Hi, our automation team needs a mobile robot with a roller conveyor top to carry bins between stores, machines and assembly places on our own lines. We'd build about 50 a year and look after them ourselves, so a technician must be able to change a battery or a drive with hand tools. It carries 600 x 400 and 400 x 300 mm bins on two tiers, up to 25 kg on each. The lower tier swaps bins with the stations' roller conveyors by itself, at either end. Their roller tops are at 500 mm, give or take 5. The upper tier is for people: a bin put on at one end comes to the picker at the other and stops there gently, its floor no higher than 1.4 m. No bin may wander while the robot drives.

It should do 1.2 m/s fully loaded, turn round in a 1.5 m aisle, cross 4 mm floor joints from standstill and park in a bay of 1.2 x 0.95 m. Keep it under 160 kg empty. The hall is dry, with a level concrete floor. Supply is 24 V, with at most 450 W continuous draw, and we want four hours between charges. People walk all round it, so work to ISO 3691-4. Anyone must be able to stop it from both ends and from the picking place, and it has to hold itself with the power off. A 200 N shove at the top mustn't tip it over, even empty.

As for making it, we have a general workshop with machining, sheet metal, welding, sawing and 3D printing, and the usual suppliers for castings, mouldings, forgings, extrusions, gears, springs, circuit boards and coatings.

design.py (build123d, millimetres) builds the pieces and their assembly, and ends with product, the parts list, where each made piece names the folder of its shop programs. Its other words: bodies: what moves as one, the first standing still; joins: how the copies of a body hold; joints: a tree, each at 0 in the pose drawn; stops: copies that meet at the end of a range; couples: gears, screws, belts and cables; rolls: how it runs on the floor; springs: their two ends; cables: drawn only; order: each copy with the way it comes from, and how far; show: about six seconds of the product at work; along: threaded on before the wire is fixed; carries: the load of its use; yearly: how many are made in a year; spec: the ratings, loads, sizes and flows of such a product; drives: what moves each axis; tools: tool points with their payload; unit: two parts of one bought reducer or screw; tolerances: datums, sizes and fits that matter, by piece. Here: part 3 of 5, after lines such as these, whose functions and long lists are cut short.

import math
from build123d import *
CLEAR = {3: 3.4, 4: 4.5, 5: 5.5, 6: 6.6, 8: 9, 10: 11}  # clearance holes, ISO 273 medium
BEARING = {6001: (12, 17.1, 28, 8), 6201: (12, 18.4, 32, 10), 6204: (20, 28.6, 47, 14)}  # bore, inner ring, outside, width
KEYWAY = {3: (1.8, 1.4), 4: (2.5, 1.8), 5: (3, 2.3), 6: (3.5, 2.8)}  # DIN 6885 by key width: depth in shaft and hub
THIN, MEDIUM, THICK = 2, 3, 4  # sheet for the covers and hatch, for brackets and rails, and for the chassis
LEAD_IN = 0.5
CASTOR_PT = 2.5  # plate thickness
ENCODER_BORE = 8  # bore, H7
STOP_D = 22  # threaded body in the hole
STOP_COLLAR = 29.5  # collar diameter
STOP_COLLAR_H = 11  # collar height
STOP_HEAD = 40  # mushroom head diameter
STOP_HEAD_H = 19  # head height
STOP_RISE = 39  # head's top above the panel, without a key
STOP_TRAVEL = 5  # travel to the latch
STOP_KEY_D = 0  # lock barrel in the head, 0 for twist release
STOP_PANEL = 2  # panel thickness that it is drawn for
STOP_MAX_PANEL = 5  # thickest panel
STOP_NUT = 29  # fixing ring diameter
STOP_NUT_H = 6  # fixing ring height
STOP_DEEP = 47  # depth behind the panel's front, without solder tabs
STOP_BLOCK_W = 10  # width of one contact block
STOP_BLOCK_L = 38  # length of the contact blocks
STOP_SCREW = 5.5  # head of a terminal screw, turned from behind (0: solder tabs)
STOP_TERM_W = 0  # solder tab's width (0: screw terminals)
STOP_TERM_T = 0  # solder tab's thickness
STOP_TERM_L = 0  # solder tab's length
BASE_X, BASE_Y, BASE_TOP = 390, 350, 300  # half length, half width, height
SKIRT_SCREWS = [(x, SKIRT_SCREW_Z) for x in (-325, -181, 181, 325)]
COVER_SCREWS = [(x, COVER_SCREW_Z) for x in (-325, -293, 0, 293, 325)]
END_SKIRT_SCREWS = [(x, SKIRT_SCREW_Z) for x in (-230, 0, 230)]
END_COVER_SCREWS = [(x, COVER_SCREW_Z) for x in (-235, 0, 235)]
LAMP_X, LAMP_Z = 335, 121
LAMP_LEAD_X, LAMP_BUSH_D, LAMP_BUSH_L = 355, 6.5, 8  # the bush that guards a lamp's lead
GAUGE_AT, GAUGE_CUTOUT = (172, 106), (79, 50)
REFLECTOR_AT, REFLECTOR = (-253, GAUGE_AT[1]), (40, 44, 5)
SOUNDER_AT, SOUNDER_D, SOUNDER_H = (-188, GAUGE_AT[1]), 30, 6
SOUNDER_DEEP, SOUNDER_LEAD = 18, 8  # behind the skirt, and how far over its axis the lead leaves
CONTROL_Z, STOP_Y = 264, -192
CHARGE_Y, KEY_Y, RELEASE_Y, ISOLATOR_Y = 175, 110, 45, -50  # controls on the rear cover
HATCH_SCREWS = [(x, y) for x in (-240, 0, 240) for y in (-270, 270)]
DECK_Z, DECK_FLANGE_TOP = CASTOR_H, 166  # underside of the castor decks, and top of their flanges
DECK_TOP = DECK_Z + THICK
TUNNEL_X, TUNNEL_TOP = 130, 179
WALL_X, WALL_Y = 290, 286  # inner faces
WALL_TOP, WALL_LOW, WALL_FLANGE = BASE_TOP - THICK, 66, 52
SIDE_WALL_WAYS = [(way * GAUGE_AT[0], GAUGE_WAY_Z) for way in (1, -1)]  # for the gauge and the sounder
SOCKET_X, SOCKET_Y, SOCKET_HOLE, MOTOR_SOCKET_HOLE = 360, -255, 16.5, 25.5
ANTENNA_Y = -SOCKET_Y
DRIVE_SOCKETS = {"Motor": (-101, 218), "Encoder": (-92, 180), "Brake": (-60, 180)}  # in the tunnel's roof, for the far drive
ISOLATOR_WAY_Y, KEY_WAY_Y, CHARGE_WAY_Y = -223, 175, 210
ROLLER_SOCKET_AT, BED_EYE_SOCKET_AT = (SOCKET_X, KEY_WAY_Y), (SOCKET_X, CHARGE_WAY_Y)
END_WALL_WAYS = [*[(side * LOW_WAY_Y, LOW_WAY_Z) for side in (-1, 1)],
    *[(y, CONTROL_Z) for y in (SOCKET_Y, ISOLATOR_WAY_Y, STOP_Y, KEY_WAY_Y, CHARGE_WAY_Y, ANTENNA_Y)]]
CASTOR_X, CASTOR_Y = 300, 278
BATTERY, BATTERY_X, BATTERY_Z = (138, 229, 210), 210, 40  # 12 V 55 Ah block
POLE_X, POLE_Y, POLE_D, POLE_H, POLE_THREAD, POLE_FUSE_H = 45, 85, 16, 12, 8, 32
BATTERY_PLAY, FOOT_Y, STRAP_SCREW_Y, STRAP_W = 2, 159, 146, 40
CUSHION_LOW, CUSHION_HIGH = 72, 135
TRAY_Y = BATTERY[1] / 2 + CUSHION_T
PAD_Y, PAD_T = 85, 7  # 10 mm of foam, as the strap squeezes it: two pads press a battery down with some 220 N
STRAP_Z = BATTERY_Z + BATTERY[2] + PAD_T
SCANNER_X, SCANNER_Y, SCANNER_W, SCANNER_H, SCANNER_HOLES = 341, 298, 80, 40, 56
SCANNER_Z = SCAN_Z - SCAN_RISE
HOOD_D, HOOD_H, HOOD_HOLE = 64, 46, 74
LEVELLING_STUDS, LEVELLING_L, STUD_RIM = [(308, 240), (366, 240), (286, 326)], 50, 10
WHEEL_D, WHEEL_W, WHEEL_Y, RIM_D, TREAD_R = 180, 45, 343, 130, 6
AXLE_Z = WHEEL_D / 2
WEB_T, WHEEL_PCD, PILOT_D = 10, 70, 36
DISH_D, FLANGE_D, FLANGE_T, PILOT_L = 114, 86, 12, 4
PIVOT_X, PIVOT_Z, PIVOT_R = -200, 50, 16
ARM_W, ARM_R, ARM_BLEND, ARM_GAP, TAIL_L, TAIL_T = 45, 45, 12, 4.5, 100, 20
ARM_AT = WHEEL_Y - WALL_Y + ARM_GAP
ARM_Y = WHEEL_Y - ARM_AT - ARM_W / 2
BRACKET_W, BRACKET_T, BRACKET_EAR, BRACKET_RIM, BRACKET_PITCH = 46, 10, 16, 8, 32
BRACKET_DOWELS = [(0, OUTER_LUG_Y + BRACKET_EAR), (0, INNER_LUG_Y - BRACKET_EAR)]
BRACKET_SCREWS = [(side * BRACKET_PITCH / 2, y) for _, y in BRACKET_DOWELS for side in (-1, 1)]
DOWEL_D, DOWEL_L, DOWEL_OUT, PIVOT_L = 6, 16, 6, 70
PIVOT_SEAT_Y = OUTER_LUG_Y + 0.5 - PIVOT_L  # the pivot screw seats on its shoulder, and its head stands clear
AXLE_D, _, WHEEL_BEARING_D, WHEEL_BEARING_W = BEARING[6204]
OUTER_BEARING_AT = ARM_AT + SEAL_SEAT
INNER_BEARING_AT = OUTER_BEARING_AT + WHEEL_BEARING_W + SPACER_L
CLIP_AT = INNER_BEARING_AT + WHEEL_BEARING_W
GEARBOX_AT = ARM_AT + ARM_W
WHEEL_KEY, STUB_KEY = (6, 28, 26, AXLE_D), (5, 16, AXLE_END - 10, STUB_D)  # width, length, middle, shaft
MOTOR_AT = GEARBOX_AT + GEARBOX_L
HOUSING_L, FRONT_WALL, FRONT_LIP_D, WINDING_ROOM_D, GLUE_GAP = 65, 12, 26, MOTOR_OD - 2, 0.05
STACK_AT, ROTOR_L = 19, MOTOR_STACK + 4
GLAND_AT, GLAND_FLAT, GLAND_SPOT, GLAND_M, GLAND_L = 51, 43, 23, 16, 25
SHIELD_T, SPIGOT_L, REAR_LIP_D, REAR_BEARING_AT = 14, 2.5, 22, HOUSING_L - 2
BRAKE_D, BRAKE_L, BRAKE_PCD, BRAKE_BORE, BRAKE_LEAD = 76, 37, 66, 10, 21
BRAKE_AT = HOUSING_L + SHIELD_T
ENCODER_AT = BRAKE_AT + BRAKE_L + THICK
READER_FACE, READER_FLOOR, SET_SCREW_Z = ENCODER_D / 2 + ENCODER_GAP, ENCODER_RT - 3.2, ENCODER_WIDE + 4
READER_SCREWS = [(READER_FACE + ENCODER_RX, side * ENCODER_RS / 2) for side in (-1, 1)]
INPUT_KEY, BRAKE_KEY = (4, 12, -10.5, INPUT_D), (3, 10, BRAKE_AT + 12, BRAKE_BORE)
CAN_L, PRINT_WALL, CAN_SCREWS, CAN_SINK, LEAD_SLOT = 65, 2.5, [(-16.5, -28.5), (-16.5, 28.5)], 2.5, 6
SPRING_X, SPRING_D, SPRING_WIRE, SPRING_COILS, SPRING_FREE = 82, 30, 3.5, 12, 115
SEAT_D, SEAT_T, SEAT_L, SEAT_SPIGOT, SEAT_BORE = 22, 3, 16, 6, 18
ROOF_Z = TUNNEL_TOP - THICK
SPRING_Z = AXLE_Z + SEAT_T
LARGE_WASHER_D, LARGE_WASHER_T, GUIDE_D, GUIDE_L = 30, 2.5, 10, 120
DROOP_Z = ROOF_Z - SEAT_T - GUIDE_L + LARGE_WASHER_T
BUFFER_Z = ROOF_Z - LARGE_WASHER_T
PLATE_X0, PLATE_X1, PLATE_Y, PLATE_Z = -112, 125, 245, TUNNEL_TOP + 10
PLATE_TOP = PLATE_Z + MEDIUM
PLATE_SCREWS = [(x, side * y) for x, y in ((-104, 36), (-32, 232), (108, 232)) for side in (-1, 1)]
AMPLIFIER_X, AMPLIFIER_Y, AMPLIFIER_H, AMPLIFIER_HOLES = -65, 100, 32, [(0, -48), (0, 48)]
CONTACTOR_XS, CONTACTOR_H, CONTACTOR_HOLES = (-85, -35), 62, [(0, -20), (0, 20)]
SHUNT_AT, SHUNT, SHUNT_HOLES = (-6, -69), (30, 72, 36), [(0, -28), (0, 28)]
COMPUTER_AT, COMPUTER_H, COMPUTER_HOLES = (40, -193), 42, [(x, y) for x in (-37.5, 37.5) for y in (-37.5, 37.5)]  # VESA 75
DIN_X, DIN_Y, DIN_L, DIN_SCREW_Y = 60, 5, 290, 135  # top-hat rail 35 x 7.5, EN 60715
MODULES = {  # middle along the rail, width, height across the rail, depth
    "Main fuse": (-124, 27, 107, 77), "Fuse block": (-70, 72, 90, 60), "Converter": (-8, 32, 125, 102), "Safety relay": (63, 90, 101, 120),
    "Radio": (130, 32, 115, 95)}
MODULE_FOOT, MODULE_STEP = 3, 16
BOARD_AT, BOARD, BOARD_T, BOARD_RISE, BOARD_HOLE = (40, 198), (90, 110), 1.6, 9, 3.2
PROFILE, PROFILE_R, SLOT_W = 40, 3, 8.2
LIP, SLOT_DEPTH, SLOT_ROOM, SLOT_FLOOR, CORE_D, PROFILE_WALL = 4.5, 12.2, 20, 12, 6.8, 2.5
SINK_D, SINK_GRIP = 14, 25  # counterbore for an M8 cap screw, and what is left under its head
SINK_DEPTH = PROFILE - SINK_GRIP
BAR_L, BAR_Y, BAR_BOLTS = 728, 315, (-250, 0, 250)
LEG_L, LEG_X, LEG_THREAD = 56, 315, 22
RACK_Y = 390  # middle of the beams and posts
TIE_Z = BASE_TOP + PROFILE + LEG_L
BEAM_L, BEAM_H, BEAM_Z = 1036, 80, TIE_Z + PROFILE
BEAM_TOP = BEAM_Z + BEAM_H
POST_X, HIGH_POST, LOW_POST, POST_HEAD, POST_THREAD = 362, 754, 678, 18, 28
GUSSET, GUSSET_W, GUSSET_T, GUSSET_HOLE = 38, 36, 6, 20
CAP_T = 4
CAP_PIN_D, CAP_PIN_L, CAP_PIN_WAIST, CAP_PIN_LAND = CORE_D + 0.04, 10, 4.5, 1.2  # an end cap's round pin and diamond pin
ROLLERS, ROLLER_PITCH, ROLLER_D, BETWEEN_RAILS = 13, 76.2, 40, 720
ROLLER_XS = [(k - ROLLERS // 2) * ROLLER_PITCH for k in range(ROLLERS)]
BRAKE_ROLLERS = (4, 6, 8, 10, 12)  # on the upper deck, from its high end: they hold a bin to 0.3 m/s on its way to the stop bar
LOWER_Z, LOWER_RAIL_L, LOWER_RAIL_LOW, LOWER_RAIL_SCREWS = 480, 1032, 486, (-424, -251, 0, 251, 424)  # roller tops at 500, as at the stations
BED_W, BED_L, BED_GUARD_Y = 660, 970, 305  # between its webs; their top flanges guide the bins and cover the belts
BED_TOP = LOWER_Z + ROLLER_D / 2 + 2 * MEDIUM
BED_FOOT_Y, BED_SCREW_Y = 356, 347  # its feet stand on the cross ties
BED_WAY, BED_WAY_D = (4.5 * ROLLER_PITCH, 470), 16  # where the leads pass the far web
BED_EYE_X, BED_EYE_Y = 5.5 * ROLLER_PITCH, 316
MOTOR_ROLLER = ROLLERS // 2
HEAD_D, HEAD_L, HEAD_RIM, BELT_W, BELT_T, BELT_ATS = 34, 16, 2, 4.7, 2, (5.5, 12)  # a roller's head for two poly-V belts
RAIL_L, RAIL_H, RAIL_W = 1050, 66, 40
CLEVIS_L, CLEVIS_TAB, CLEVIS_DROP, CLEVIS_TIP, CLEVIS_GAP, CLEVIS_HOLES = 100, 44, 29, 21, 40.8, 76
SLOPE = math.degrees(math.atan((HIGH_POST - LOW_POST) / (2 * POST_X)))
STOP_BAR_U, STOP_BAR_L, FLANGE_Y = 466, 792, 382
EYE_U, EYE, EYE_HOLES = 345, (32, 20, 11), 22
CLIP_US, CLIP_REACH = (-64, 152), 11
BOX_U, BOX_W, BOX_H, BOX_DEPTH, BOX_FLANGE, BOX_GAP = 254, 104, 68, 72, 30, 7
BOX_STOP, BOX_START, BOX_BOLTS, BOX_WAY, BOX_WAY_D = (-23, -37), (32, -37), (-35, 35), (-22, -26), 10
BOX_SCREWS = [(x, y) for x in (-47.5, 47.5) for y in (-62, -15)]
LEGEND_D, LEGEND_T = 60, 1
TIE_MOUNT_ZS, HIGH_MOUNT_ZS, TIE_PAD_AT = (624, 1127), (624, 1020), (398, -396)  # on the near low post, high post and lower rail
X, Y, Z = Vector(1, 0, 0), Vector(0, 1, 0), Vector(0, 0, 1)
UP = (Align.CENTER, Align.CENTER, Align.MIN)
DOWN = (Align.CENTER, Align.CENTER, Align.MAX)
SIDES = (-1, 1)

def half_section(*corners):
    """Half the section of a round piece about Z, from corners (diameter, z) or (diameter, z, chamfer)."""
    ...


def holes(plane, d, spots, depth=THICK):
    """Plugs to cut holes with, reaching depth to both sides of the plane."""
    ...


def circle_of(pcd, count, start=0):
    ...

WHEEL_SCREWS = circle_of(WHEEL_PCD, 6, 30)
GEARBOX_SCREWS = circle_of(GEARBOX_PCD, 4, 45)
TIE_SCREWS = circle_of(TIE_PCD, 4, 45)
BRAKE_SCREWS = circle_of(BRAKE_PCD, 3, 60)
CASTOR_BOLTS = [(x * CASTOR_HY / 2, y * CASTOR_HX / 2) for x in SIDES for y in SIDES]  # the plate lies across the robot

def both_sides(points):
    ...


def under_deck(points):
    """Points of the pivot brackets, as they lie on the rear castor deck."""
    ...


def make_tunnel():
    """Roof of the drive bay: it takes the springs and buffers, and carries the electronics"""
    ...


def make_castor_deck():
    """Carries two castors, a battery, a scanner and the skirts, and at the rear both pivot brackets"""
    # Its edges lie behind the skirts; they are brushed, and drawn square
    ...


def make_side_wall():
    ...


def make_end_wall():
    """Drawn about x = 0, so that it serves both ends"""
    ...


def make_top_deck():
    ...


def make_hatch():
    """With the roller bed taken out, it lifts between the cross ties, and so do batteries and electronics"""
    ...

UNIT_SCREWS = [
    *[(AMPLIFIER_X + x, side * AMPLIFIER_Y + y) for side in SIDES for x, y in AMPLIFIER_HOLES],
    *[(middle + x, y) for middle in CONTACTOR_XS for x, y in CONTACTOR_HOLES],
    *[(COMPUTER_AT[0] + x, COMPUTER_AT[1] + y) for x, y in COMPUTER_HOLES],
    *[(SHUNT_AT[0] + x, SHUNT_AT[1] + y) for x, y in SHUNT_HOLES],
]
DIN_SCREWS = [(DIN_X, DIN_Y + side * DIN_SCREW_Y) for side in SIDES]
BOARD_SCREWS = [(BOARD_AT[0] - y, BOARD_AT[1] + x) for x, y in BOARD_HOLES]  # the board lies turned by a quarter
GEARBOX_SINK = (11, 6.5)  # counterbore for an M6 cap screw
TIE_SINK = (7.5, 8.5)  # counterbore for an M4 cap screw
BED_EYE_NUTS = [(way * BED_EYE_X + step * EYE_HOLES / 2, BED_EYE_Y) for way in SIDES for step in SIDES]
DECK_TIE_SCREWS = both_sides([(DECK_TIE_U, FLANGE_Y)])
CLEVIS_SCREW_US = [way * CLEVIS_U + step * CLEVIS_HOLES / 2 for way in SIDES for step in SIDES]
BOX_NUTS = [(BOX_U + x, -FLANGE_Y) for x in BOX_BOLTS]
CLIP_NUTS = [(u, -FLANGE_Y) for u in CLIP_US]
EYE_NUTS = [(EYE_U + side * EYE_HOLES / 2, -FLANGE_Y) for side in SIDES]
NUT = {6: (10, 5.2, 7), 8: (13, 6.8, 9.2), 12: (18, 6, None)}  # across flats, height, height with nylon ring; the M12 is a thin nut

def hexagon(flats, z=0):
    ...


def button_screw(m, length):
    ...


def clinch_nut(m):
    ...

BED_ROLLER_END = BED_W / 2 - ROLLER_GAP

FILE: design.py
def make_pole_fuse():
    """Screwed onto a plus pole, which its skirt covers."""
    with BuildPart() as fuse:
        revolve(half_section((0, POLE_H - POLE_THREAD), (6, POLE_H - POLE_THREAD), (6, POLE_H), (POLE_D + 1, POLE_H), (POLE_D + 1, 1),
            (26, 1), (26, POLE_FUSE_H, 2), (0, POLE_FUSE_H)), axis=Axis.Z)
    return fuse.part


def make_pole_boot():
    """Stretched over a minus pole."""
    bore = POLE_D - 0.5
    with BuildPart() as boot:
        revolve(half_section((bore, 0), (24, 0), (24, POLE_H + 8, 4), (8, POLE_H + 8), (8, POLE_H), (bore, POLE_H)), axis=Axis.Z)
    return boot.part


def foam_pad(t):
    with BuildPart() as pad:
        Box(STRAP_W, STRAP_W, t, align=DOWN)
    return pad.part


SCANNER_SCREWS = [(x * SCANNER_HOLES / 2, y * SCANNER_HOLES / 2) for x in SIDES for y in SIDES]


def make_scanner_body():
    with BuildPart() as body:
        with BuildSketch():
            RectangleRounded(SCANNER_W, SCANNER_W, 8)
        extrude(amount=SCANNER_H)
        add(holes(Plane.XY, 5, SCANNER_SCREWS, 9), mode=Mode.SUBTRACT)
    return body.part


def make_scanner_hood():
    with BuildPart() as hood:
        revolve(half_section((0, 0), (HOOD_D, 0), (HOOD_D, 3), (50, 3), (HOOD_D - 2, HOOD_H - 5), (HOOD_D, HOOD_H - 5),
            (HOOD_D, HOOD_H, 1.5), (0, HOOD_H)), axis=Axis.Z)
    return hood.part


def make_amplifier():
    with BuildPart() as amplifier:
        Box(76, 112, AMPLIFIER_H - 10, align=UP)
        with GridLocations(46, 0, 2, 1):
            Box(12, 104, AMPLIFIER_H, align=UP)  # plug-in terminals for power and signals
        add(holes(Plane.XY, 4, AMPLIFIER_HOLES, 9), mode=Mode.SUBTRACT)
    return amplifier.part


def make_contactor():
    with BuildPart() as contactor:
        Box(44, 54, 10, align=UP)
        Cylinder(21, CONTACTOR_H - 12, align=UP)
        with GridLocations(26, 0, 2, 1):
            Cylinder(5, CONTACTOR_H, align=UP)  # the studs with their lugs
        add(holes(Plane.XY, 4, CONTACTOR_HOLES, 9), mode=Mode.SUBTRACT)
    return contactor.part


def make_shunt_regulator():
    """Takes the motors' braking power when the battery is cut off from the drive bus; the plate cools its resistor"""
    with BuildPart() as regulator:
        Box(*SHUNT, align=UP)
        add(holes(Plane.XY, 4, SHUNT_HOLES, 9), mode=Mode.SUBTRACT)
    return regulator.part


def make_computer():
    with BuildPart() as computer:
        Box(120, 100, COMPUTER_H, align=UP)
        with Locations((0, 0, COMPUTER_H)):
            with GridLocations(8, 0, 11, 1):
                Box(4, 70, 8, align=DOWN, mode=Mode.SUBTRACT)  # cooling fins
        add(holes(Plane.XY, 4, COMPUTER_HOLES, 9), mode=Mode.SUBTRACT)
    return computer.part


def make_din_rail():
    half = [(12.5, 1), (12.5, 7.5), (17.5, 7.5), (17.5, 6.5), (13.5, 6.5), (13.5, 0)]
    with BuildPart() as rail:
        with BuildSketch(Plane.XZ):
            Polygon(*[(-x, z) for x, z in half], *half[::-1], align=None)
        extrude(amount=DIN_L / 2, both=True)
        add(holes(Plane.XY, CLEAR[4], [(0, side * DIN_SCREW_Y) for side in SIDES]), mode=Mode.SUBTRACT)
    return rail.part


def din_module(name):
    """Switchgear that snaps on the rail, with terminals on both shoulders."""
    _, width, height, depth = MODULES[name]
    latch = [(16.5, 7.5), (16.5, 20), (17.5, 20), (17.5, 6.5), (16.9, 6.5), (17.9, 4), (19, 4), (19, 20), (20.5, 20), (20.5, MODULE_FOOT)]
    edge, top = height / 2, MODULE_FOOT + depth
    half = [*latch, (edge, MODULE_FOOT), (edge, top - MODULE_STEP), (edge - MODULE_STEP, top - MODULE_STEP), (edge - MODULE_STEP, top)]
    with BuildPart() as module:
        with BuildSketch(Plane.XZ):
            Polygon(*half, *[(-x, z) for x, z in half[::-1]], align=None)
        extrude(amount=width / 2, both=True)
    return module.part


def make_stop_body():
    with BuildPart() as body:
        Cylinder(STOP_COLLAR / 2, STOP_COLLAR_H, align=(Align.CENTER, Align.CENTER, Align.MIN))
        fillet(body.edges().group_by(Axis.Z)[-1], 1.2)
        Cylinder(STOP_D / 2, STOP_MAX_PANEL + STOP_NUT_H + 2, rotation=(180, 0, 0), align=(Align.CENTER, Align.CENTER, Align.MIN))
        with Locations((0, 0, STOP_COLLAR_H)):
            Cylinder(0.41 * STOP_D + 0.15, 2 * STOP_TRAVEL + 2, mode=Mode.SUBTRACT)  # the head's stem slides here
    return body.part


def make_stop_head():
    with BuildPart() as head:
        with Locations((0, 0, STOP_RISE - STOP_HEAD_H / 2)):
            Cylinder(STOP_HEAD / 2, STOP_HEAD_H)
        fillet(head.edges().group_by(Axis.Z)[-1], 0.5 * STOP_HEAD_H)
        fillet(head.edges().group_by(Axis.Z)[0], 1.5)
        with Locations((0, 0, STOP_COLLAR_H - 0.8)):
            Cylinder(0.41 * STOP_D, STOP_RISE - STOP_COLLAR_H - 2, align=(Align.CENTER, Align.CENTER, Align.MIN))
        if STOP_KEY_D:
            with Locations((0, 0, STOP_RISE - 1)):
                Cylinder(STOP_KEY_D / 2, 5, align=(Align.CENTER, Align.CENTER, Align.MIN))
            with Locations((0, 0, STOP_RISE + 4)):
                Box(2, 0.55 * STOP_KEY_D, 6, mode=Mode.SUBTRACT)  # keyway
        else:
            with BuildSketch(Plane.XY.offset(STOP_RISE)):  # arrows that show the way to turn
                for a in (0, 120, 240):
                    SlotArc(CenterArc((0, 0), 0.19 * STOP_HEAD, a, 60), 0.035 * STOP_HEAD)
                    with Locations(Location((0.19 * STOP_HEAD * math.cos(math.radians(a)), 0.19 * STOP_HEAD * math.sin(math.radians(a)), 0),
                        (0, 0, a + 30))):
                        RegularPolygon(0.07 * STOP_HEAD, 3)
            extrude(amount=-0.7, mode=Mode.SUBTRACT)
    return head.part


def make_stop_nut():
    with BuildPart() as nut:
        with Locations((0, 0, -STOP_PANEL - STOP_NUT_H / 2)):
            Cylinder(STOP_NUT / 2, STOP_NUT_H)
            with PolarLocations(STOP_NUT / 2, 12):
                Cylinder(0.05 * STOP_NUT, STOP_NUT_H, mode=Mode.SUBTRACT)
            Cylinder(STOP_D / 2, STOP_NUT_H, mode=Mode.SUBTRACT)
    return nut.part


def contact_blocks(count):
    top = -STOP_MAX_PANEL - STOP_NUT_H - 2
    with BuildPart() as contacts:
        with Locations((0, 0, top - 3)):
            Box(STOP_COLLAR, STOP_COLLAR, 6)  # coupling on the body's end
        fillet(contacts.edges().filter_by(Axis.Z), 2)
        with Locations((0, 0, (top - 6 - STOP_DEEP) / 2)):
            with GridLocations(STOP_BLOCK_W, 0, count, 1):
                Box(STOP_BLOCK_W - 0.3, STOP_BLOCK_L, STOP_DEEP + top - 6)
        if STOP_SCREW:
            with GridLocations(STOP_BLOCK_W, STOP_BLOCK_L, count, 2):
                with Locations((0, 0, 8 - STOP_DEEP)):
                    Box(4.5, 12, 4.5, mode=Mode.SUBTRACT)  # the wire goes in at the block's end
            with GridLocations(STOP_BLOCK_W, STOP_BLOCK_L - 10, count, 2):
                with Locations((0, 0, -STOP_DEEP)):
                    Cylinder(STOP_SCREW / 2 + 0.5, 6, mode=Mode.SUBTRACT)
                with Locations((0, 0, 2.2 - STOP_DEEP)):
                    Cylinder(STOP_SCREW / 2, 2.4)  # terminal screw, sunk
                with Locations((0, 0, 1 - STOP_DEEP)):
                    Box(STOP_SCREW, 1, 1.6, mode=Mode.SUBTRACT)
        else:
            with Locations((0, 0, -STOP_DEEP - STOP_TERM_L / 2)):
                with GridLocations(STOP_BLOCK_W, STOP_BLOCK_L - 1.6 * STOP_TERM_W, count, 2):
                    Box(STOP_TERM_W, STOP_TERM_T, STOP_TERM_L)
    return contacts.part


BARREL_L = STOP_MAX_PANEL + STOP_NUT_H + 2


def make_button_cap():
    floor, d = STOP_COLLAR_H - STOP_TRAVEL - 1, 0.82 * STOP_D
    with BuildPart() as cap:
        revolve(half_section((0, floor), (d, floor), (d, STOP_COLLAR_H + 1, 0.8), (0, STOP_COLLAR_H + 1)), axis=Axis.Z)
    return cap.part


def make_key():
    with BuildPart() as key:
        add(make_button_cap())
        with BuildSketch(Plane.YZ):
            with Locations((0, 18)):
                Rectangle(8, 14)
            with Locations((0, 30)):
                RectangleRounded(24, 18, 7)
            with Locations((0, 34)):
                Circle(2.5, mode=Mode.SUBTRACT)
        extrude(amount=1, both=True)
    return key.part


ISOLATOR_PLATE, ISOLATOR_STUD_X, ISOLATOR_GRIP = 48, 10, 4.5
ISOLATOR_BEAD_D, ISOLATOR_BEAD_Z = 22, 7


def make_isolator_body():
    with BuildPart() as body:
        add(make_stop_body())
        with BuildSketch():
            RectangleRounded(ISOLATOR_PLATE, ISOLATOR_PLATE, 4)
            Circle(STOP_D / 2, mode=Mode.SUBTRACT)
        extrude(amount=6)
        with Locations((0, 0, ISOLATOR_BEAD_Z)):
            Cylinder(ISOLATOR_BEAD_D / 2 + 0.15, 2.2, mode=Mode.SUBTRACT)
    return body.part


def make_isolator_handle():
    with BuildPart() as handle:
        add(make_button_cap())
        with BuildSketch(Plane.XY.offset(STOP_COLLAR_H + 1)):
            SlotOverall(ISOLATOR_PLATE - 4, 12, rotation=90)
        extrude(amount=18)
        with Locations((0, 0, ISOLATOR_BEAD_Z)):
            Cylinder(ISOLATOR_BEAD_D / 2, 2)  # it turns in a groove of the body
        add(holes(Plane.YZ, 7, [(14, STOP_COLLAR_H + 10)], 6), mode=Mode.SUBTRACT)  # for a padlock
    return handle.part


def make_isolator_contacts():
    """Their housing is screwed onto the barrel's end."""
    with BuildPart() as contacts:
        with Locations((0, 0, -BARREL_L)):
            Cylinder(23, STOP_DEEP - BARREL_L - 10, align=DOWN)
            Cylinder(STOP_NUT / 2, ISOLATOR_GRIP, align=UP)
            Cylinder(STOP_D / 2, ISOLATOR_GRIP, align=UP, mode=Mode.SUBTRACT)
            with GridLocations(2 * ISOLATOR_STUD_X, 0, 2, 1):
                Cylinder(7, STOP_DEEP - BARREL_L, align=DOWN)  # the studs with their lugs and boots
    return contacts.part


CHARGE_BORE, CHARGE_NOSE_D, CHARGE_NOSE = 18, 26, 15


def make_charge_body():
    with BuildPart() as body:
        revolve(half_section((CHARGE_BORE, -BARREL_L), (STOP_D, -BARREL_L), (STOP_D, 0), (32, 0), (32, 3), (CHARGE_NOSE_D, 3),
            (CHARGE_NOSE_D, CHARGE_NOSE, LEAD_IN), (CHARGE_BORE, CHARGE_NOSE, LEAD_IN)), axis=Axis.Z)
        with Locations((0, CHARGE_BORE / 2, 0)):
            Box(3, 2, CHARGE_NOSE - 1, align=UP)  # the key for the charger's plug
    return body.part


def make_charge_contacts():
    """Two power sleeves and two pilot sleeves, sunk out of a finger's reach."""
    face = Plane.XY.offset(CHARGE_NOSE - 2)
    with BuildPart() as insert:
        revolve(half_section((0, -STOP_DEEP), (10, -STOP_DEEP), (CHARGE_BORE, -30), (CHARGE_BORE, 0), (15, 0),
            (15, CHARGE_NOSE - 2, LEAD_IN), (0, CHARGE_NOSE - 2)), axis=Axis.Z)
        add(holes(face, 3.6, circle_of(7, 2), 16), mode=Mode.SUBTRACT)
        add(holes(face, 1.6, circle_of(9, 2, 90), 12), mode=Mode.SUBTRACT)
    return insert.part


def make_charge_cap():
    with BuildPart() as cap:
        revolve(half_section((0, CHARGE_NOSE), (CHARGE_NOSE_D, CHARGE_NOSE), (CHARGE_NOSE_D, 5), (CHARGE_NOSE_D + 4, 5),
            (CHARGE_NOSE_D + 4, CHARGE_NOSE + 2, 1), (0, CHARGE_NOSE + 2)), axis=Axis.Z)
    return cap.part


def make_gauge():
    """Snaps into its cut-out with a springy arm on each side."""
    wide, high = (size - 0.4 for size in GAUGE_CUTOUT)
    with BuildPart() as gauge:
        with BuildSketch():
            RectangleRounded(86, 57, 2)
        extrude(amount=3)
        with Locations((0, 0, 3)):
            Box(72, 42, 0.6, align=DOWN, mode=Mode.SUBTRACT)
        Box(wide, high, 18, align=DOWN)
        with GridLocations(wide - 4.4, 0, 2, 1):
            Box(2, high, 16, align=DOWN, mode=Mode.SUBTRACT)
        with BuildSketch(Plane.XZ):
            Polygon((wide / 2, -8), (wide / 2 + 0.7, -THIN), (wide / 2, -THIN), align=None)
            mirror(about=Plane.YZ)
        extrude(amount=8, both=True)
    return gauge.part


def make_marker_lamp():
    with BuildPart() as lamp:
        with BuildSketch():
            RectangleRounded(78, 22, 3)
        extrude(amount=4)
        fillet(lamp.edges().group_by(Axis.Z)[-1], 1.5)
        with Locations((LAMP_LEAD_X - LAMP_X, 0)):
            Cylinder(LAMP_BUSH_D / 2, LAMP_BUSH_L, align=DOWN)
    return lamp.part


def make_reflector():
    wide, high, thick = REFLECTOR
    with BuildPart() as reflector:
        with BuildSketch():
            RectangleRounded(wide, high, 4)
        extrude(amount=thick)
        chamfer(reflector.edges().group_by(Axis.Z)[-1], 1.5)
    return reflector.part


def make_sounder():
    with BuildPart() as sounder:
        revolve(half_section((0, -SOUNDER_DEEP), (STOP_D, -SOUNDER_DEEP), (STOP_D, 0), (SOUNDER_D, 0), (SOUNDER_D, SOUNDER_H, 1.5),
            (6, SOUNDER_H), (6, 1), (0, 1)), axis=Axis.Z)
    return sounder.part


SOCKET_TAIL, PLUG_H, MOTOR_PLUG_H, ANTENNA_H = 15, 48, 62, 75


def make_socket():
    with BuildPart() as socket:
        revolve(half_section((0, -SOCKET_TAIL), (16, -SOCKET_TAIL), (16, 0), (20, 0), (20, 4, 0.4), (12, 4), (12, -5), (0, -5)),
            axis=Axis.Z)
    return socket.part


def socket_nut(m, flats):
    with BuildPart() as body:
        extrude(hexagon(flats), amount=-3)
        Hole(m / 2)
    return body.part


def make_plug():
    with BuildPart() as plug:
        revolve(half_section((0, -4), (12, -4), (12, 4), (16, 4), (16, 15, 0.6), (14, 15), (14, 34), (9, PLUG_H), (0, PLUG_H)), axis=Axis.Z)
    return plug.part


def make_motor_socket():
    with BuildPart() as socket:
        revolve(half_section((0, -SOCKET_TAIL), (25, -SOCKET_TAIL), (25, 0), (32, 0), (32, 4, 0.4), (23, 4), (23, 16), (19, 16), (19, 4),
            (0, 4)), axis=Axis.Z)
    return socket.part


def make_motor_plug():
    with BuildPart() as plug:
        revolve(half_section((0, 6), (18.8, 6), (18.8, 16), (23, 16), (23, 6), (28, 6, 0.6), (28, 24, 0.6), (25, 24), (25, 50),
            (16, MOTOR_PLUG_H), (0, MOTOR_PLUG_H)), axis=Axis.Z)
    return plug.part


def make_antenna():
    """It stands outside the metal of the base, where the rack is open to the ends"""
    with BuildPart() as antenna:
        revolve(half_section((0, -SOCKET_TAIL), (16, -SOCKET_TAIL), (16, 0), (26, 0), (26, 8, 2), (20, 8), (16, ANTENNA_H, 3),
            (0, ANTENNA_H)), axis=Axis.Z)
    return antenna.part


def make_photo_eye():
    with BuildPart() as eye:
        Box(*EYE, align=UP)
        chamfer(eye.edges().filter_by(Axis.Z), 1.5)
        add(holes(Plane.XZ.offset(-EYE[1] / 2), 7, [(-4, EYE[2] / 2), (4, EYE[2] / 2)], 0.8), mode=Mode.SUBTRACT)  # lenses
        with GridLocations(EYE_HOLES, 0, 2, 1):
            Hole(CLEAR[3] / 2)
    return eye.part


P_CLIP_D, P_CLIP_LEGS = 8.4, 2.4

def make_p_clip():
    """The screw is at the origin, and the cable runs along x."""
    with BuildPart() as clip:
        with BuildSketch(Plane.YZ):
            with Locations((-5, 0)):
                Rectangle(CLIP_REACH + 5, P_CLIP_LEGS, align=(Align.MIN, Align.MIN))
            with Locations((CLIP_REACH, P_CLIP_D / 2)):
                Circle(P_CLIP_D / 2)
                Circle(3, mode=Mode.SUBTRACT)
        extrude(amount=5, both=True)
        Hole(2.2)
    return clip.part


def make_tie_mount():
    """Its foot twists into a groove, which runs along x."""
    with BuildPart() as mount:
        Box(24, 18, 5, align=UP)
        chamfer(mount.edges().group_by(Axis.Z)[-1], 2)
        Box(8, SLOT_W, LIP, align=DOWN)
        with Locations((0, 0, -LIP)):
            Box(8, 14, 2, align=DOWN)
        Box(5, 18, 2, align=UP, mode=Mode.SUBTRACT)
        Box(8, SLOT_W, 0.6, align=UP)
    return mount.part


def make_tie_pad():
    with BuildPart() as pad:
        Box(19, 19, 4.5, align=UP)
        chamfer(pad.edges().group_by(Axis.Z)[-1], 2.5)
        with Locations((0, 0, 1.2)):
            Box(4, 19, 1.8, align=UP, mode=Mode.SUBTRACT)
    return pad.part


# ================================================================ bought: profile fittings
def make_gusset():
    """Its corner lies along y, and its feet on z = 0 and x = 0."""
    with BuildPart() as gusset:
        with BuildSketch(Plane.XZ):
            Polygon((0, 0), (GUSSET, 0), (GUSSET, GUSSET_T), (GUSSET_T, GUSSET), (0, GUSSET), align=None)
        extrude(amount=GUSSET_W / 2, both=True)
        with Locations((GUSSET_T, 0, GUSSET_T)):
            Box(GUSSET, GUSSET_W - 8, GUSSET, align=(Align.MIN, Align.CENTER, Align.MIN), mode=Mode.SUBTRACT)
        add(holes(Plane.XY, CLEAR[8], [(GUSSET_HOLE, 0)], GUSSET_T), mode=Mode.SUBTRACT)
        add(holes(Plane.YZ, CLEAR[8], [(0, GUSSET_HOLE)], GUSSET_T), mode=Mode.SUBTRACT)
    return gusset.part


def end_cap(height):
    """A round pin is pressed into the profile's core. A tall cap's second pin is a diamond: its two lands grip across the profile,
    and leave the distance between the cores free. The round pin is ribbed, and drawn plain"""
    cell = (height - PROFILE) / 2
    with BuildPart() as cap:
        with Locations(*[(0, y) for y in {-cell, cell}]):
            Cylinder(CAP_PIN_D / 2, CAP_PIN_L, align=DOWN)
        chamfer(cap.edges().group_by(Axis.Z)[0], LEAD_IN)
        if cell:
            half = [(CAP_PIN_D / 2, -CAP_PIN_LAND / 2), (CAP_PIN_D, 0), (CAP_PIN_D / 2, CAP_PIN_LAND / 2), (0, CAP_PIN_WAIST / 2)]
            with BuildSketch():
                with Locations((0, cell)):
                    Circle(CAP_PIN_D / 2 + 1)
                    Polygon(*half, *[(-x, -y) for x, y in half], align=None, mode=Mode.SUBTRACT)
            extrude(amount=-CAP_PIN_L, mode=Mode.SUBTRACT)
        with BuildSketch():
            RectangleRounded(PROFILE, height, PROFILE_R)
        extrude(amount=CAP_T)
    return cap.part


# ================================================================ where everything stands
def seat(at, axis, along=None):
    """A place at a point, with its z along axis and its x along the other direction."""
    return Plane(at, x_dir=along or (Y if abs(axis.X) else X), z_dir=axis).location


def spots(frame, points, z=0, flipped=False):
    return [frame * Pos(x, y, z) * Rot(180 * flipped, 0, 0) for x, y in points]


def on_drives(z=0, points=((0, 0),), flipped=False):
    """Places on the near drive, then on the far one, z from the wheel's outer face."""
    return [place for frame in DRIVES for place in spots(frame, points, z, flipped)]


def on_motors(z=0, points=((0, 0),), flipped=False):
    return on_drives(MOTOR_AT + z, points, flipped)


def keys(at, key):
    width, _, middle, shaft = key
    return [place * seat((shaft / 2 - KEYWAY[width][0], 0, middle), X, Z) for place in on_drives(at)]


ORIGIN, TURNED = Location(), Rot(0, 0, 180)
BOTH = [ORIGIN, TURNED]
NEAR, FRONT = seat((0, -BASE_Y, 0), -Y), seat((BASE_X, 0, 0), X)
FAR, REAR = TURNED * NEAR, TURNED * FRONT
DRIVES = [seat((0, side * WHEEL_Y, AXLE_Z), -side * Y, -X) for side in SIDES]  # their x points to the pivot
BRACKETS = [Pos(PIVOT_X, side * ARM_Y, PIVOT_Z) * turn for side, turn in zip(SIDES, BOTH[::-1])]
BATTERIES = [turn * Pos(BATTERY_X, 0, BATTERY_Z) for turn in BOTH[::-1]]
CORNERS = [(x, y) for x in SIDES for y in SIDES]  # rear near, rear far, front near, front far
CASTORS = [Pos(x * CASTOR_X, y * CASTOR_Y, DECK_Z) for x, y in CORNERS]
SCANNERS = [turn * Pos(SCANNER_X, SCANNER_Y, SCANNER_Z) for turn in BOTH]
SOCKETS, ANTENNAS = ([Pos(way * SOCKET_X, y, BASE_TOP) for way in SIDES] for y in (SOCKET_Y, ANTENNA_Y))
ROOF_SOCKETS = {use: spots(ORIGIN, both_sides([spot]), ROOF_Z, True) for use, spot in DRIVE_SOCKETS.items()}
BOARD_PLACE = Pos(*BOARD_AT, PLATE_TOP + BOARD_RISE) * Rot(0, 0, 90)
PIVOTS = [Vector(x * POST_X, y * RACK_Y, BEAM_TOP + (HIGH_POST if x < 0 else LOW_POST) - POST_HEAD) for x, y in CORNERS]
UPPER = Location((PIVOTS[0] + PIVOTS[3]) / 2, (0, SLOPE, 0)) * Pos(0, 0, CLEVIS_DROP + RAIL_H / 2)
ROLLER_FRAMES = [deck * seat((x, 0, 0), Y) for deck in (Pos(0, 0, LOWER_Z), UPPER) for x in ROLLER_XS]
ROLLER_KINDS = [*["Motor roller" if k == MOTOR_ROLLER else "Belted roller" for k in range(ROLLERS)],
    *["Brake roller" if k + 1 in BRAKE_ROLLERS else "Roller" for k in range(ROLLERS)]]
BELTED_FRAMES = [frame for frame, kind in zip(ROLLER_FRAMES, ROLLER_KINDS) if kind == "Belted roller"]
BED_SOCKETS = {"Roller": Pos(*ROLLER_SOCKET_AT, BASE_TOP), "Bed eye": Pos(*BED_EYE_SOCKET_AT, BASE_TOP)}
LEG_GUSSETS = [seat((x * (LEG_X - PROFILE / 2), y * BAR_Y, BASE_TOP + PROFILE), Z, -x * X) for x, y in CORNERS]
POST_GUSSETS = [seat((x * (POST_X - PROFILE / 2), y * RACK_Y, BEAM_TOP), Z, -x * X) for x, y in CORNERS]
STOP_GUSSETS = [UPPER * Pos(STOP_BAR_U + PROFILE / 2, side * FLANGE_Y, RAIL_H / 2) for side in SIDES]
BOX = UPPER * seat((BOX_U, -BETWEEN_RAILS / 2 - RAIL_W, -RAIL_H / 2), -Y)
LEGENDS = [FRONT * Pos(STOP_Y, CONTROL_Z), REAR * Pos(-STOP_Y, CONTROL_Z), BOX * Pos(*BOX_STOP)]
STOPS = [place * Pos(0, 0, LEGEND_T) for place in LEGENDS]
BEHIND_BOX = Pos(0, 0, STOP_PANEL - MEDIUM)  # a fixing ring behind the thicker panel
START = BOX * Pos(*BOX_START)
CHARGE, KEY, RELEASE, ISOLATOR = spots(REAR, [(-y, CONTROL_Z) for y in (CHARGE_Y, KEY_Y, RELEASE_Y, ISOLATOR_Y)])
REAR_DEVICES = {"Charge socket": CHARGE, "Key switch": KEY, "Release": RELEASE, "Isolator": ISOLATOR}
SCREW_ROWS = [(NEAR, SKIRT_SCREWS), (FAR, SKIRT_SCREWS), (FRONT, END_SKIRT_SCREWS), (REAR, END_SKIRT_SCREWS)]
COVER_ROWS = [(NEAR, COVER_SCREWS), (FAR, COVER_SCREWS), (FRONT, END_COVER_SCREWS), (REAR, END_COVER_SCREWS)]
STRAP_SCREWS = [(x * BATTERY_X, y * STRAP_SCREW_Y) for x, y in CORNERS]
BAR_SCREWS = [(x, side * BAR_Y) for side in SIDES for x in BAR_BOLTS]
LEG_SPOTS = [(x * LEG_X, y * BAR_Y) for x, y in CORNERS]
BEAM_SPOTS = [(x * LEG_X, y * RACK_Y) for x, y in CORNERS]
POST_SPOTS = [(x * POST_X, y * RACK_Y) for x, y in CORNERS]
RAIL_SPOTS = [(x, side * RACK_Y) for side in SIDES for x in LOWER_RAIL_SCREWS]
CLEVIS_SPOTS = [(u, side * RACK_Y) for side in SIDES for u in CLEVIS_SCREW_US]
SPRING_SPOTS = [(SPRING_X, side * ARM_Y) for side in SIDES]
BUFFER_SPOTS = [(0, side * ARM_Y) for side in SIDES]
WALL_WAYS = [(way, y, z) for way in SIDES for y, z in END_WALL_WAYS if way < 0 or y != ISOLATOR_WAY_Y]
BED_SPOTS = [(x * LEG_X, y * BED_SCREW_Y) for x, y in CORNERS]
CLEVIS_Y = CLEVIS_GAP / 2 + MEDIUM
WASHER_T = 1.6

PLACES = {
    # chassis
    "Tunnel": [ORIGIN],
    "Castor deck": BOTH,
    "Side wall": [TURNED, ORIGIN],
    "End wall": [Pos(way * (WALL_X + THICK / 2), 0, 0) for way in SIDES],
    "Top deck": [ORIGIN],
    "Skirt nut": [place for face, row in SCREW_ROWS for place in spots(face, row, -THIN - THICK, True)],
    "Cover nut": [place for face, row in COVER_ROWS for place in spots(face, row, -THIN - THICK, True)],
    "Hatch": [Pos(0, 0, BASE_TOP)],
    "Hatch nut": spots(ORIGIN, HATCH_SCREWS, WALL_TOP, True),
    "Hatch screw": spots(ORIGIN, HATCH_SCREWS, BASE_TOP + THIN),
    "Strap nut": spots(ORIGIN, STRAP_SCREWS, DECK_Z, True),
    "Bracket nut": spots(ORIGIN, under_deck(BRACKET_SCREWS), DECK_TOP),
    "Levelling stud": [place for turn in BOTH for place in spots(turn, LEVELLING_STUDS, DECK_Z)],
    "Plate standoff": spots(ORIGIN, PLATE_SCREWS, ROOF_Z),
    "Grommet": [*[seat((way * (WALL_X + THICK), y, z), way * X) for way, y, z in WALL_WAYS],
        *[seat((x, -WALL_Y - THICK, z), -Y) for x, z in SIDE_WALL_WAYS]],
    "Castor plate": [castor * Rot(0, 0, 90) for castor in CASTORS],
    "Castor fork": CASTORS,
    "Castor wheel": CASTORS,
    "Castor bolt": [place for castor in CASTORS for place in spots(castor, CASTOR_BOLTS, -CASTOR_PT, True)],
    "Castor nut": [place for castor in CASTORS for place in spots(castor, CASTOR_BOLTS, THICK)],
    # covers
    "Near skirt": [NEAR],
    "Far skirt": [FAR],
    "End skirt": [FRONT, REAR],
    "Side cover": [NEAR, FAR],
    "Front cover": [FRONT],
    "Rear cover": [REAR],
    "Cover screw": [place for face, row in SCREW_ROWS + COVER_ROWS for place in spots(face, row)],
    "Battery gauge": spots(NEAR, [GAUGE_AT]),
    "Reflector": spots(NEAR, [REFLECTOR_AT]),
    **{piece: spots(NEAR, [SOUNDER_AT]) for piece in ("Sounder", "Sounder nut")},
    "Marker lamp": [face * Pos(side * LAMP_X, LAMP_Z) * turn for face in (NEAR, FAR) for side, turn in zip(SIDES, BOTH[::-1])],
    # wheels and drives
    **{piece: on_drives() for piece in ("Tread", "Tread band", "Wheel centre", "Wheel flange", "Axle")},
    "Wheel screw": on_drives(0, WHEEL_SCREWS, True),
    "Axle washer": on_drives(WEB_T - PILOT_L, flipped=True),
    "Axle screw": on_drives(WEB_T - PILOT_L - LARGE_WASHER_T, flipped=True),
    "Wheel key": keys(0, WHEEL_KEY),
    "Stub key": keys(0, STUB_KEY),
    "Input key": keys(MOTOR_AT, INPUT_KEY),
    "Brake key": keys(MOTOR_AT, BRAKE_KEY),
    "Drive arm": on_drives(ARM_AT)[:1],
    "Far arm": on_drives(ARM_AT)[1:],
    "Shaft seal": on_drives(ARM_AT + LEAD_IN),
    "Circlip": on_drives(CLIP_AT),
    **{piece: on_drives(OUTER_BEARING_AT + WHEEL_BEARING_W) for piece in ("Outer spacer", "Inner spacer")},
    **{piece: [frame * Pos(0, 0, z) for frame in DRIVES for z in (OUTER_BEARING_AT, INNER_BEARING_AT)]
        for piece in ("Wheel bearing inner", "Wheel bearing outer")},
    **{piece: on_drives(GEARBOX_AT) for piece in ("Gearbox case", "Gearbox carrier", "Gearbox sun")},
    "Gearbox screw": on_drives(ARM_AT + GEARBOX_SINK[1], GEARBOX_SCREWS, True),
    **{piece: on_motors() for piece in ("Motor housing", "End shield", "Rotor shaft", "Motor cover")},
    **{f"Motor {piece}": [place * TURNED for place in on_motors(STACK_AT)] for piece in ("stack", "windings", "leads", "rotor")},
    **{piece: on_motors(FRONT_WALL - BEARING[6201][3]) for piece in ("Front bearing inner", "Front bearing outer")},
    **{piece: on_motors(REAR_BEARING_AT) for piece in ("Rear bearing inner", "Rear bearing outer")},
    "Wave washer": on_motors(REAR_BEARING_AT + BEARING[6001][3]),
    "Tie screw": on_motors(BRAKE_AT - TIE_SINK[1], TIE_SCREWS),
    "Cable gland": [place * seat((GLAND_FLAT, 0, GLAND_AT), X) for place in on_motors()],
    **{piece: on_motors(BRAKE_AT) for piece in ("Brake body", "Brake armature", "Brake disc")},
    "Encoder plate": on_motors(BRAKE_AT + BRAKE_L),
    "Brake screw": on_motors(ENCODER_AT, BRAKE_SCREWS),
    "Encoder reader": on_motors(ENCODER_AT),
    "Encoder ring": on_motors(ENCODER_AT),
    "Reader screw": on_motors(ENCODER_AT + READER_FLOOR, READER_SCREWS),
    "Set screw": [place * seat(way * (ENCODER_BORE / 2 + 4) + SET_SCREW_Z * Z, way) for place in on_motors(ENCODER_AT) for way in (X, Y)],
    "Motor cover screw": on_motors(BRAKE_AT + CAN_L - CAN_SINK, CAN_SCREWS),
    # drive sockets in the tunnel's roof
    **{f"{use} {piece}": places for use, places in ROOF_SOCKETS.items() for piece in ("socket", "plug")},
    **{f"{use} socket nut": [place * Pos(0, 0, -THICK) for place in places] for use, places in ROOF_SOCKETS.items()},
    # suspension
    "Pivot bracket": BRACKETS,
    "Dowel": [place for bracket in BRACKETS for place in spots(bracket, BRACKET_DOWELS, DECK_Z - PIVOT_Z + DOWEL_OUT - DOWEL_L)],
    "Bracket screw": spots(ORIGIN, under_deck(BRACKET_SCREWS), DECK_Z - BRACKET_T, True),
    "Pivot screw": [bracket * seat((0, PIVOT_SEAT_Y, 0), Y) for bracket in BRACKETS],
    "Pivot bush": [bracket * seat((0, way * ARM_W / 2, 0), way * Y) for bracket in BRACKETS for way in SIDES],
    "Spring seat": spots(ORIGIN, SPRING_SPOTS, SPRING_Z - SEAT_T),
    "Spring": spots(ORIGIN, SPRING_SPOTS, SPRING_Z),
    "Spring cap": spots(ORIGIN, SPRING_SPOTS, ROOF_Z, True),
    "Guide bolt": spots(ORIGIN, SPRING_SPOTS, ROOF_Z - SEAT_T, True),
    "Droop washer": spots(ORIGIN, SPRING_SPOTS, DROOP_Z, True),
    "Guide nut": spots(ORIGIN, SPRING_SPOTS, TUNNEL_TOP),
    **{piece: spots(ORIGIN, BUFFER_SPOTS, BUFFER_Z) for piece in ("Buffer", "Buffer washer")},
    "Buffer nut": spots(ORIGIN, BUFFER_SPOTS, TUNNEL_TOP),
    # batteries, scanners and electronics
    "Battery tray": [Pos(way * BATTERY_X, 0, 0) for way in SIDES],
    "Battery strap": [Pos(way * BATTERY_X, 0, 0) for way in SIDES],
    "Battery": BATTERIES,
    "Pole fuse": [battery * Pos(-POLE_X, -POLE_Y, BATTERY[2]) for battery in BATTERIES],
    "Pole boot": [battery * Pos(-POLE_X, POLE_Y, BATTERY[2]) for battery in BATTERIES],
    "Strap screw": spots(ORIGIN, STRAP_SCREWS, DECK_TOP + 2 * MEDIUM),
    "Battery pad": [Pos(x * BATTERY_X, y * PAD_Y, STRAP_Z) for x, y in CORNERS],
    "Tray cushion": [seat((x * BATTERY_X, y * TRAY_Y, CUSHION_LOW), y * Y) for x, y in CORNERS],
    "Wall cushion": [seat((end * x, 0, CUSHION_HIGH), end * way * X) for x, way in ((TUNNEL_X, -1), (WALL_X, 1)) for end in SIDES],
    "Scanner bracket": BOTH,
    "Scanner body": SCANNERS,
    "Scanner hood": [place * Pos(0, 0, SCANNER_H) for place in SCANNERS],
    "Scanner screw": [place for scanner in SCANNERS for place in spots(scanner, SCANNER_SCREWS, -MEDIUM, True)],
    "Levelling nut": [place for turn in BOTH for place in spots(turn, LEVELLING_STUDS, SCANNER_Z - MEDIUM - NUT[6][1])],
    "Scanner nut": [place for turn in BOTH for place in spots(turn, LEVELLING_STUDS, SCANNER_Z)],
    "Electronics plate": [Pos(0, 0, PLATE_Z)],
    "Plate screw": spots(ORIGIN, PLATE_SCREWS, PLATE_TOP),
    "Unit screw": spots(ORIGIN, UNIT_SCREWS, PLATE_Z, True),
    "Servo amplifier": [Pos(AMPLIFIER_X, side * AMPLIFIER_Y, PLATE_TOP) for side in SIDES],
    "Contactor": [Pos(x, 0, PLATE_TOP) for x in CONTACTOR_XS],
    "Shunt regulator": [Pos(*SHUNT_AT, PLATE_TOP)],
    "Computer": [Pos(*COMPUTER_AT, PLATE_TOP)],
    "DIN rail": [Pos(DIN_X, DIN_Y, PLATE_TOP)],
    "DIN nut": spots(ORIGIN, DIN_SCREWS, PLATE_Z, True),
    "DIN screw": spots(ORIGIN, DIN_SCREWS, PLATE_TOP + 1),
    **{name: [Pos(DIN_X, y, PLATE_TOP)] for name, (y, *_) in MODULES.items()},
    "Control board": [BOARD_PLACE],
    "Board standoff": spots(ORIGIN, BOARD_SCREWS, PLATE_Z),
    "Board screw": spots(ORIGIN, BOARD_SCREWS, PLATE_TOP + BOARD_RISE + BOARD_T),
    "Rack socket": SOCKETS,
    "Socket nut": [place * Pos(0, 0, -THICK) for place in SOCKETS],
    "Rack plug": SOCKETS,
    **{f"{use} {piece}": [place] for use, place in BED_SOCKETS.items() for piece in ("socket", "plug")},
    **{f"{use} socket nut": [place * Pos(0, 0, -THICK)] for use, place in BED_SOCKETS.items()},
    "Antenna": ANTENNAS,
    "Antenna nut": [place * Pos(0, 0, -THICK) for place in ANTENNAS],
    # buttons
    "Legend": LEGENDS,
    "Stop body": STOPS,
    "Stop head": STOPS,
    "Stop contacts": STOPS,
    "Stop nut": [*LEGENDS[:2], LEGENDS[2] * BEHIND_BOX],
    **{f"Start {piece}": [START] for piece in ("body", "head", "contacts")},
    "Start nut": [START * BEHIND_BOX],
    **{f"{device} {piece}": [place] for device, place in REAR_DEVICES.items() for piece in ("body", "head", "nut", "contacts")},
    # rack
    "Mounting bar": [Pos(0, side * BAR_Y, BASE_TOP) for side in SIDES],
    "Leg": spots(ORIGIN, LEG_SPOTS, BASE_TOP + PROFILE),
    "Cross tie": [seat((way * LEG_X, 0, TIE_Z), Z, Y) for way in SIDES],
    "Side beam": [turn * Pos(0, RACK_Y, BEAM_Z) for turn in BOTH[::-1]],
    "Bar bolt": spots(ORIGIN, BAR_SCREWS, BASE_TOP + PROFILE - SINK_DEPTH),
    "Bar nut": spots(ORIGIN, BAR_SCREWS, WALL_TOP - THICK, True),
    "Leg screw": [*spots(ORIGIN, LEG_SPOTS, BASE_TOP + SINK_DEPTH, True), *spots(ORIGIN, LEG_SPOTS, BEAM_Z - SINK_DEPTH)],
    "Leg gusset": LEG_GUSSETS,
    "Leg gusset screw": [*[place * Pos(GUSSET_HOLE, 0, GUSSET_T) for place in LEG_GUSSETS],
                         *[place * seat((GUSSET_T, 0, GUSSET_HOLE), X) for place in LEG_GUSSETS]],
    "Leg gusset nut": [*[place * Pos(GUSSET_HOLE, 0, -LIP) for place in LEG_GUSSETS],
                       *[place * seat((-LIP, 0, GUSSET_HOLE), X, Z) for place in LEG_GUSSETS]],
    "Beam screw": spots(ORIGIN, BEAM_SPOTS, TIE_Z + SINK_DEPTH, True),
    "Beam nut": spots(ORIGIN, BEAM_SPOTS, BEAM_Z + LIP, True),
    "Beam cap": [seat((x * BEAM_L / 2, y * RACK_Y, BEAM_Z + BEAM_H / 2), x * X) for x, y in CORNERS],
    "High post": spots(ORIGIN, POST_SPOTS[:2], BEAM_TOP),
    "Low post": spots(ORIGIN, POST_SPOTS[2:], BEAM_TOP),
    "Post screw": spots(ORIGIN, POST_SPOTS, BEAM_TOP - SINK_GRIP, True),
    "Gusset": POST_GUSSETS + STOP_GUSSETS,
    "Foot screw": [place * Pos(GUSSET_HOLE, 0, GUSSET_T) for place in POST_GUSSETS],
    "Foot nut": [place * Pos(GUSSET_HOLE, 0, -LIP) for place in POST_GUSSETS],
    "Gusset screw": [place * seat((GUSSET_T, 0, GUSSET_HOLE), X) for place in POST_GUSSETS + STOP_GUSSETS],
    "Gusset nut": [*[place * seat((-LIP, 0, GUSSET_HOLE), X, Z) for place in POST_GUSSETS],
                   *[place * seat((-LIP, 0, GUSSET_HOLE), X, -side * Y) for side, place in zip(SIDES, STOP_GUSSETS)]],
    "Tie mount": [*[seat((POST_X, -RACK_Y - PROFILE / 2, z), -Y, Z) for z in TIE_MOUNT_ZS],
                  *[seat((PROFILE / 2 - POST_X, -RACK_Y, z), X, Z) for z in HIGH_MOUNT_ZS]],
    "Tie pad": [Pos(*TIE_PAD_AT, BEAM_TOP + MEDIUM)],
    "Clevis": [Location(pivot, (0, SLOPE, 0)) for pivot in PIVOTS],
    "Clevis screw": spots(UPPER, CLEVIS_SPOTS, -RAIL_H / 2 - MEDIUM, True),
    "Clevis nut": spots(UPPER, CLEVIS_SPOTS, MEDIUM - RAIL_H / 2),
    "Pivot washer": [seat(pivot + y * CLEVIS_Y * Y, y * Y) for pivot, (_, y) in zip(PIVOTS, CORNERS)],
    "Pivot bolt": [seat(pivot + y * (CLEVIS_Y + WASHER_T) * Y, y * Y) for pivot, (_, y) in zip(PIVOTS, CORNERS)],
    "Pivot nut": [seat(pivot - y * CLEVIS_Y * Y, -y * Y) for pivot, (_, y) in zip(PIVOTS, CORNERS)],
    # roller decks
    "Lower rail": BOTH[::-1],
    "Rail screw": spots(ORIGIN, RAIL_SPOTS, BEAM_TOP + MEDIUM),
    "Rail nut": spots(ORIGIN, RAIL_SPOTS, BEAM_TOP - LIP),
    "Near rail": [UPPER],
    "Far rail": [UPPER],
    **{f"{kind} {piece}": [frame for frame, its in zip(ROLLER_FRAMES, ROLLER_KINDS) if its == kind]
        for kind in set(ROLLER_KINDS) for piece in ("tube", "spindle")},
    "Belt rail": [ORIGIN],
    "Cable rail": [ORIGIN],
    "Roller belt": [frame * Pos(ROLLER_PITCH / 2, 0, BELT_ATS[k % 2] - BED_ROLLER_END) for k, frame in enumerate(ROLLER_FRAMES[:ROLLERS - 1])],
    "Roller screw": [*[frame * seat((0, 0, -BED_W / 2 - MEDIUM), -Z) for frame in ROLLER_FRAMES[:ROLLERS]],
                     *[frame * Pos(0, 0, BED_W / 2 + MEDIUM) for frame in BELTED_FRAMES]],
    "Motor roller nut": [ROLLER_FRAMES[MOTOR_ROLLER] * Pos(0, 0, BED_W / 2 + MEDIUM)],
    "Bed grommet": [seat((BED_WAY[0], BED_W / 2 + MEDIUM, BED_WAY[1]), Y)],
    "Bed eye": [Pos(way * BED_EYE_X, BED_EYE_Y, BED_TOP) * TURNED for way in SIDES],
    "Bed eye screw": spots(ORIGIN, BED_EYE_NUTS, BED_TOP + EYE[2]),
    "Bed eye nut": spots(ORIGIN, BED_EYE_NUTS, BED_TOP - MEDIUM, True),
    "Bed screw": spots(ORIGIN, BED_SPOTS, BEAM_Z + MEDIUM),
    "Bed nut": [seat((x, y, BEAM_Z - LIP), Z, math.copysign(1, y) * Y) for x, y in BED_SPOTS],
    "Deck tie": [UPPER],
    "Deck tie screw": spots(UPPER, DECK_TIE_SCREWS, -RAIL_H / 2 - MEDIUM, True),
    "Deck tie nut": spots(UPPER, DECK_TIE_SCREWS, MEDIUM - RAIL_H / 2),
    "Stop bar": [UPPER * seat((STOP_BAR_U, 0, RAIL_H / 2), Z, Y)],
    "Stop bar cap": [UPPER * seat((STOP_BAR_U, side * STOP_BAR_L / 2, (RAIL_H + PROFILE) / 2), side * Y) for side in SIDES],
    "Stop bar bolt": [place * Pos(GUSSET_HOLE, 0, GUSSET_T) for place in STOP_GUSSETS],
    "Stop bar nut": [place * seat((GUSSET_HOLE, 0, -MEDIUM), -Z) for place in STOP_GUSSETS],
    "Photo-eye": [UPPER * Pos(EYE_U, -FLANGE_Y, RAIL_H / 2)],
    "Eye screw": spots(UPPER, EYE_NUTS, RAIL_H / 2 + EYE[2]),
    "Eye nut": spots(UPPER, EYE_NUTS, RAIL_H / 2 - MEDIUM, True),
    "P-clip": [UPPER * seat((u, y, -RAIL_H / 2), -Z, X) for u, y in CLIP_NUTS],
    "Clip screw": spots(UPPER, CLIP_NUTS, -RAIL_H / 2 - P_CLIP_LEGS, True),
    "Clip nut": spots(UPPER, CLIP_NUTS, MEDIUM - RAIL_H / 2),
    "Button panel": [BOX],
    "Button cover": [BOX],
    "Box screw": spots(BOX, BOX_SCREWS),
    "Box grommet": [BOX * seat((-BOX_W / 2, *BOX_WAY), -X)],
    "Box bolt": spots(UPPER, BOX_NUTS, -RAIL_H / 2 - MEDIUM, True),
    "Box nut": spots(UPPER, BOX_NUTS, MEDIUM - RAIL_H / 2),
}


def copies(name, piece):
    return [place * piece for place in PLACES[name]]


if __name__ == "__main__":
    assembly = Compound(children=[
        *copies("Tunnel", make_tunnel()),  # Tunnel
        *copies("Castor deck", make_castor_deck()),  # Castor deck
        *copies("Side wall", make_side_wall()),  # Side wall
        *copies("End wall", make_end_wall()),  # End wall
        *copies("Top deck", make_top_deck()),  # Top deck
        *copies("Skirt nut", clinch_nut(5)),  # Skirt nut
        *copies("Cover nut", clinch_nut(5)),  # Cover nut
        *copies("Hatch", make_hatch()),  # Hatch
        *copies("Hatch nut", clinch_nut(5)),  # Hatch nut
        *copies("Hatch screw", button_screw(5, 10)),  # Hatch screw
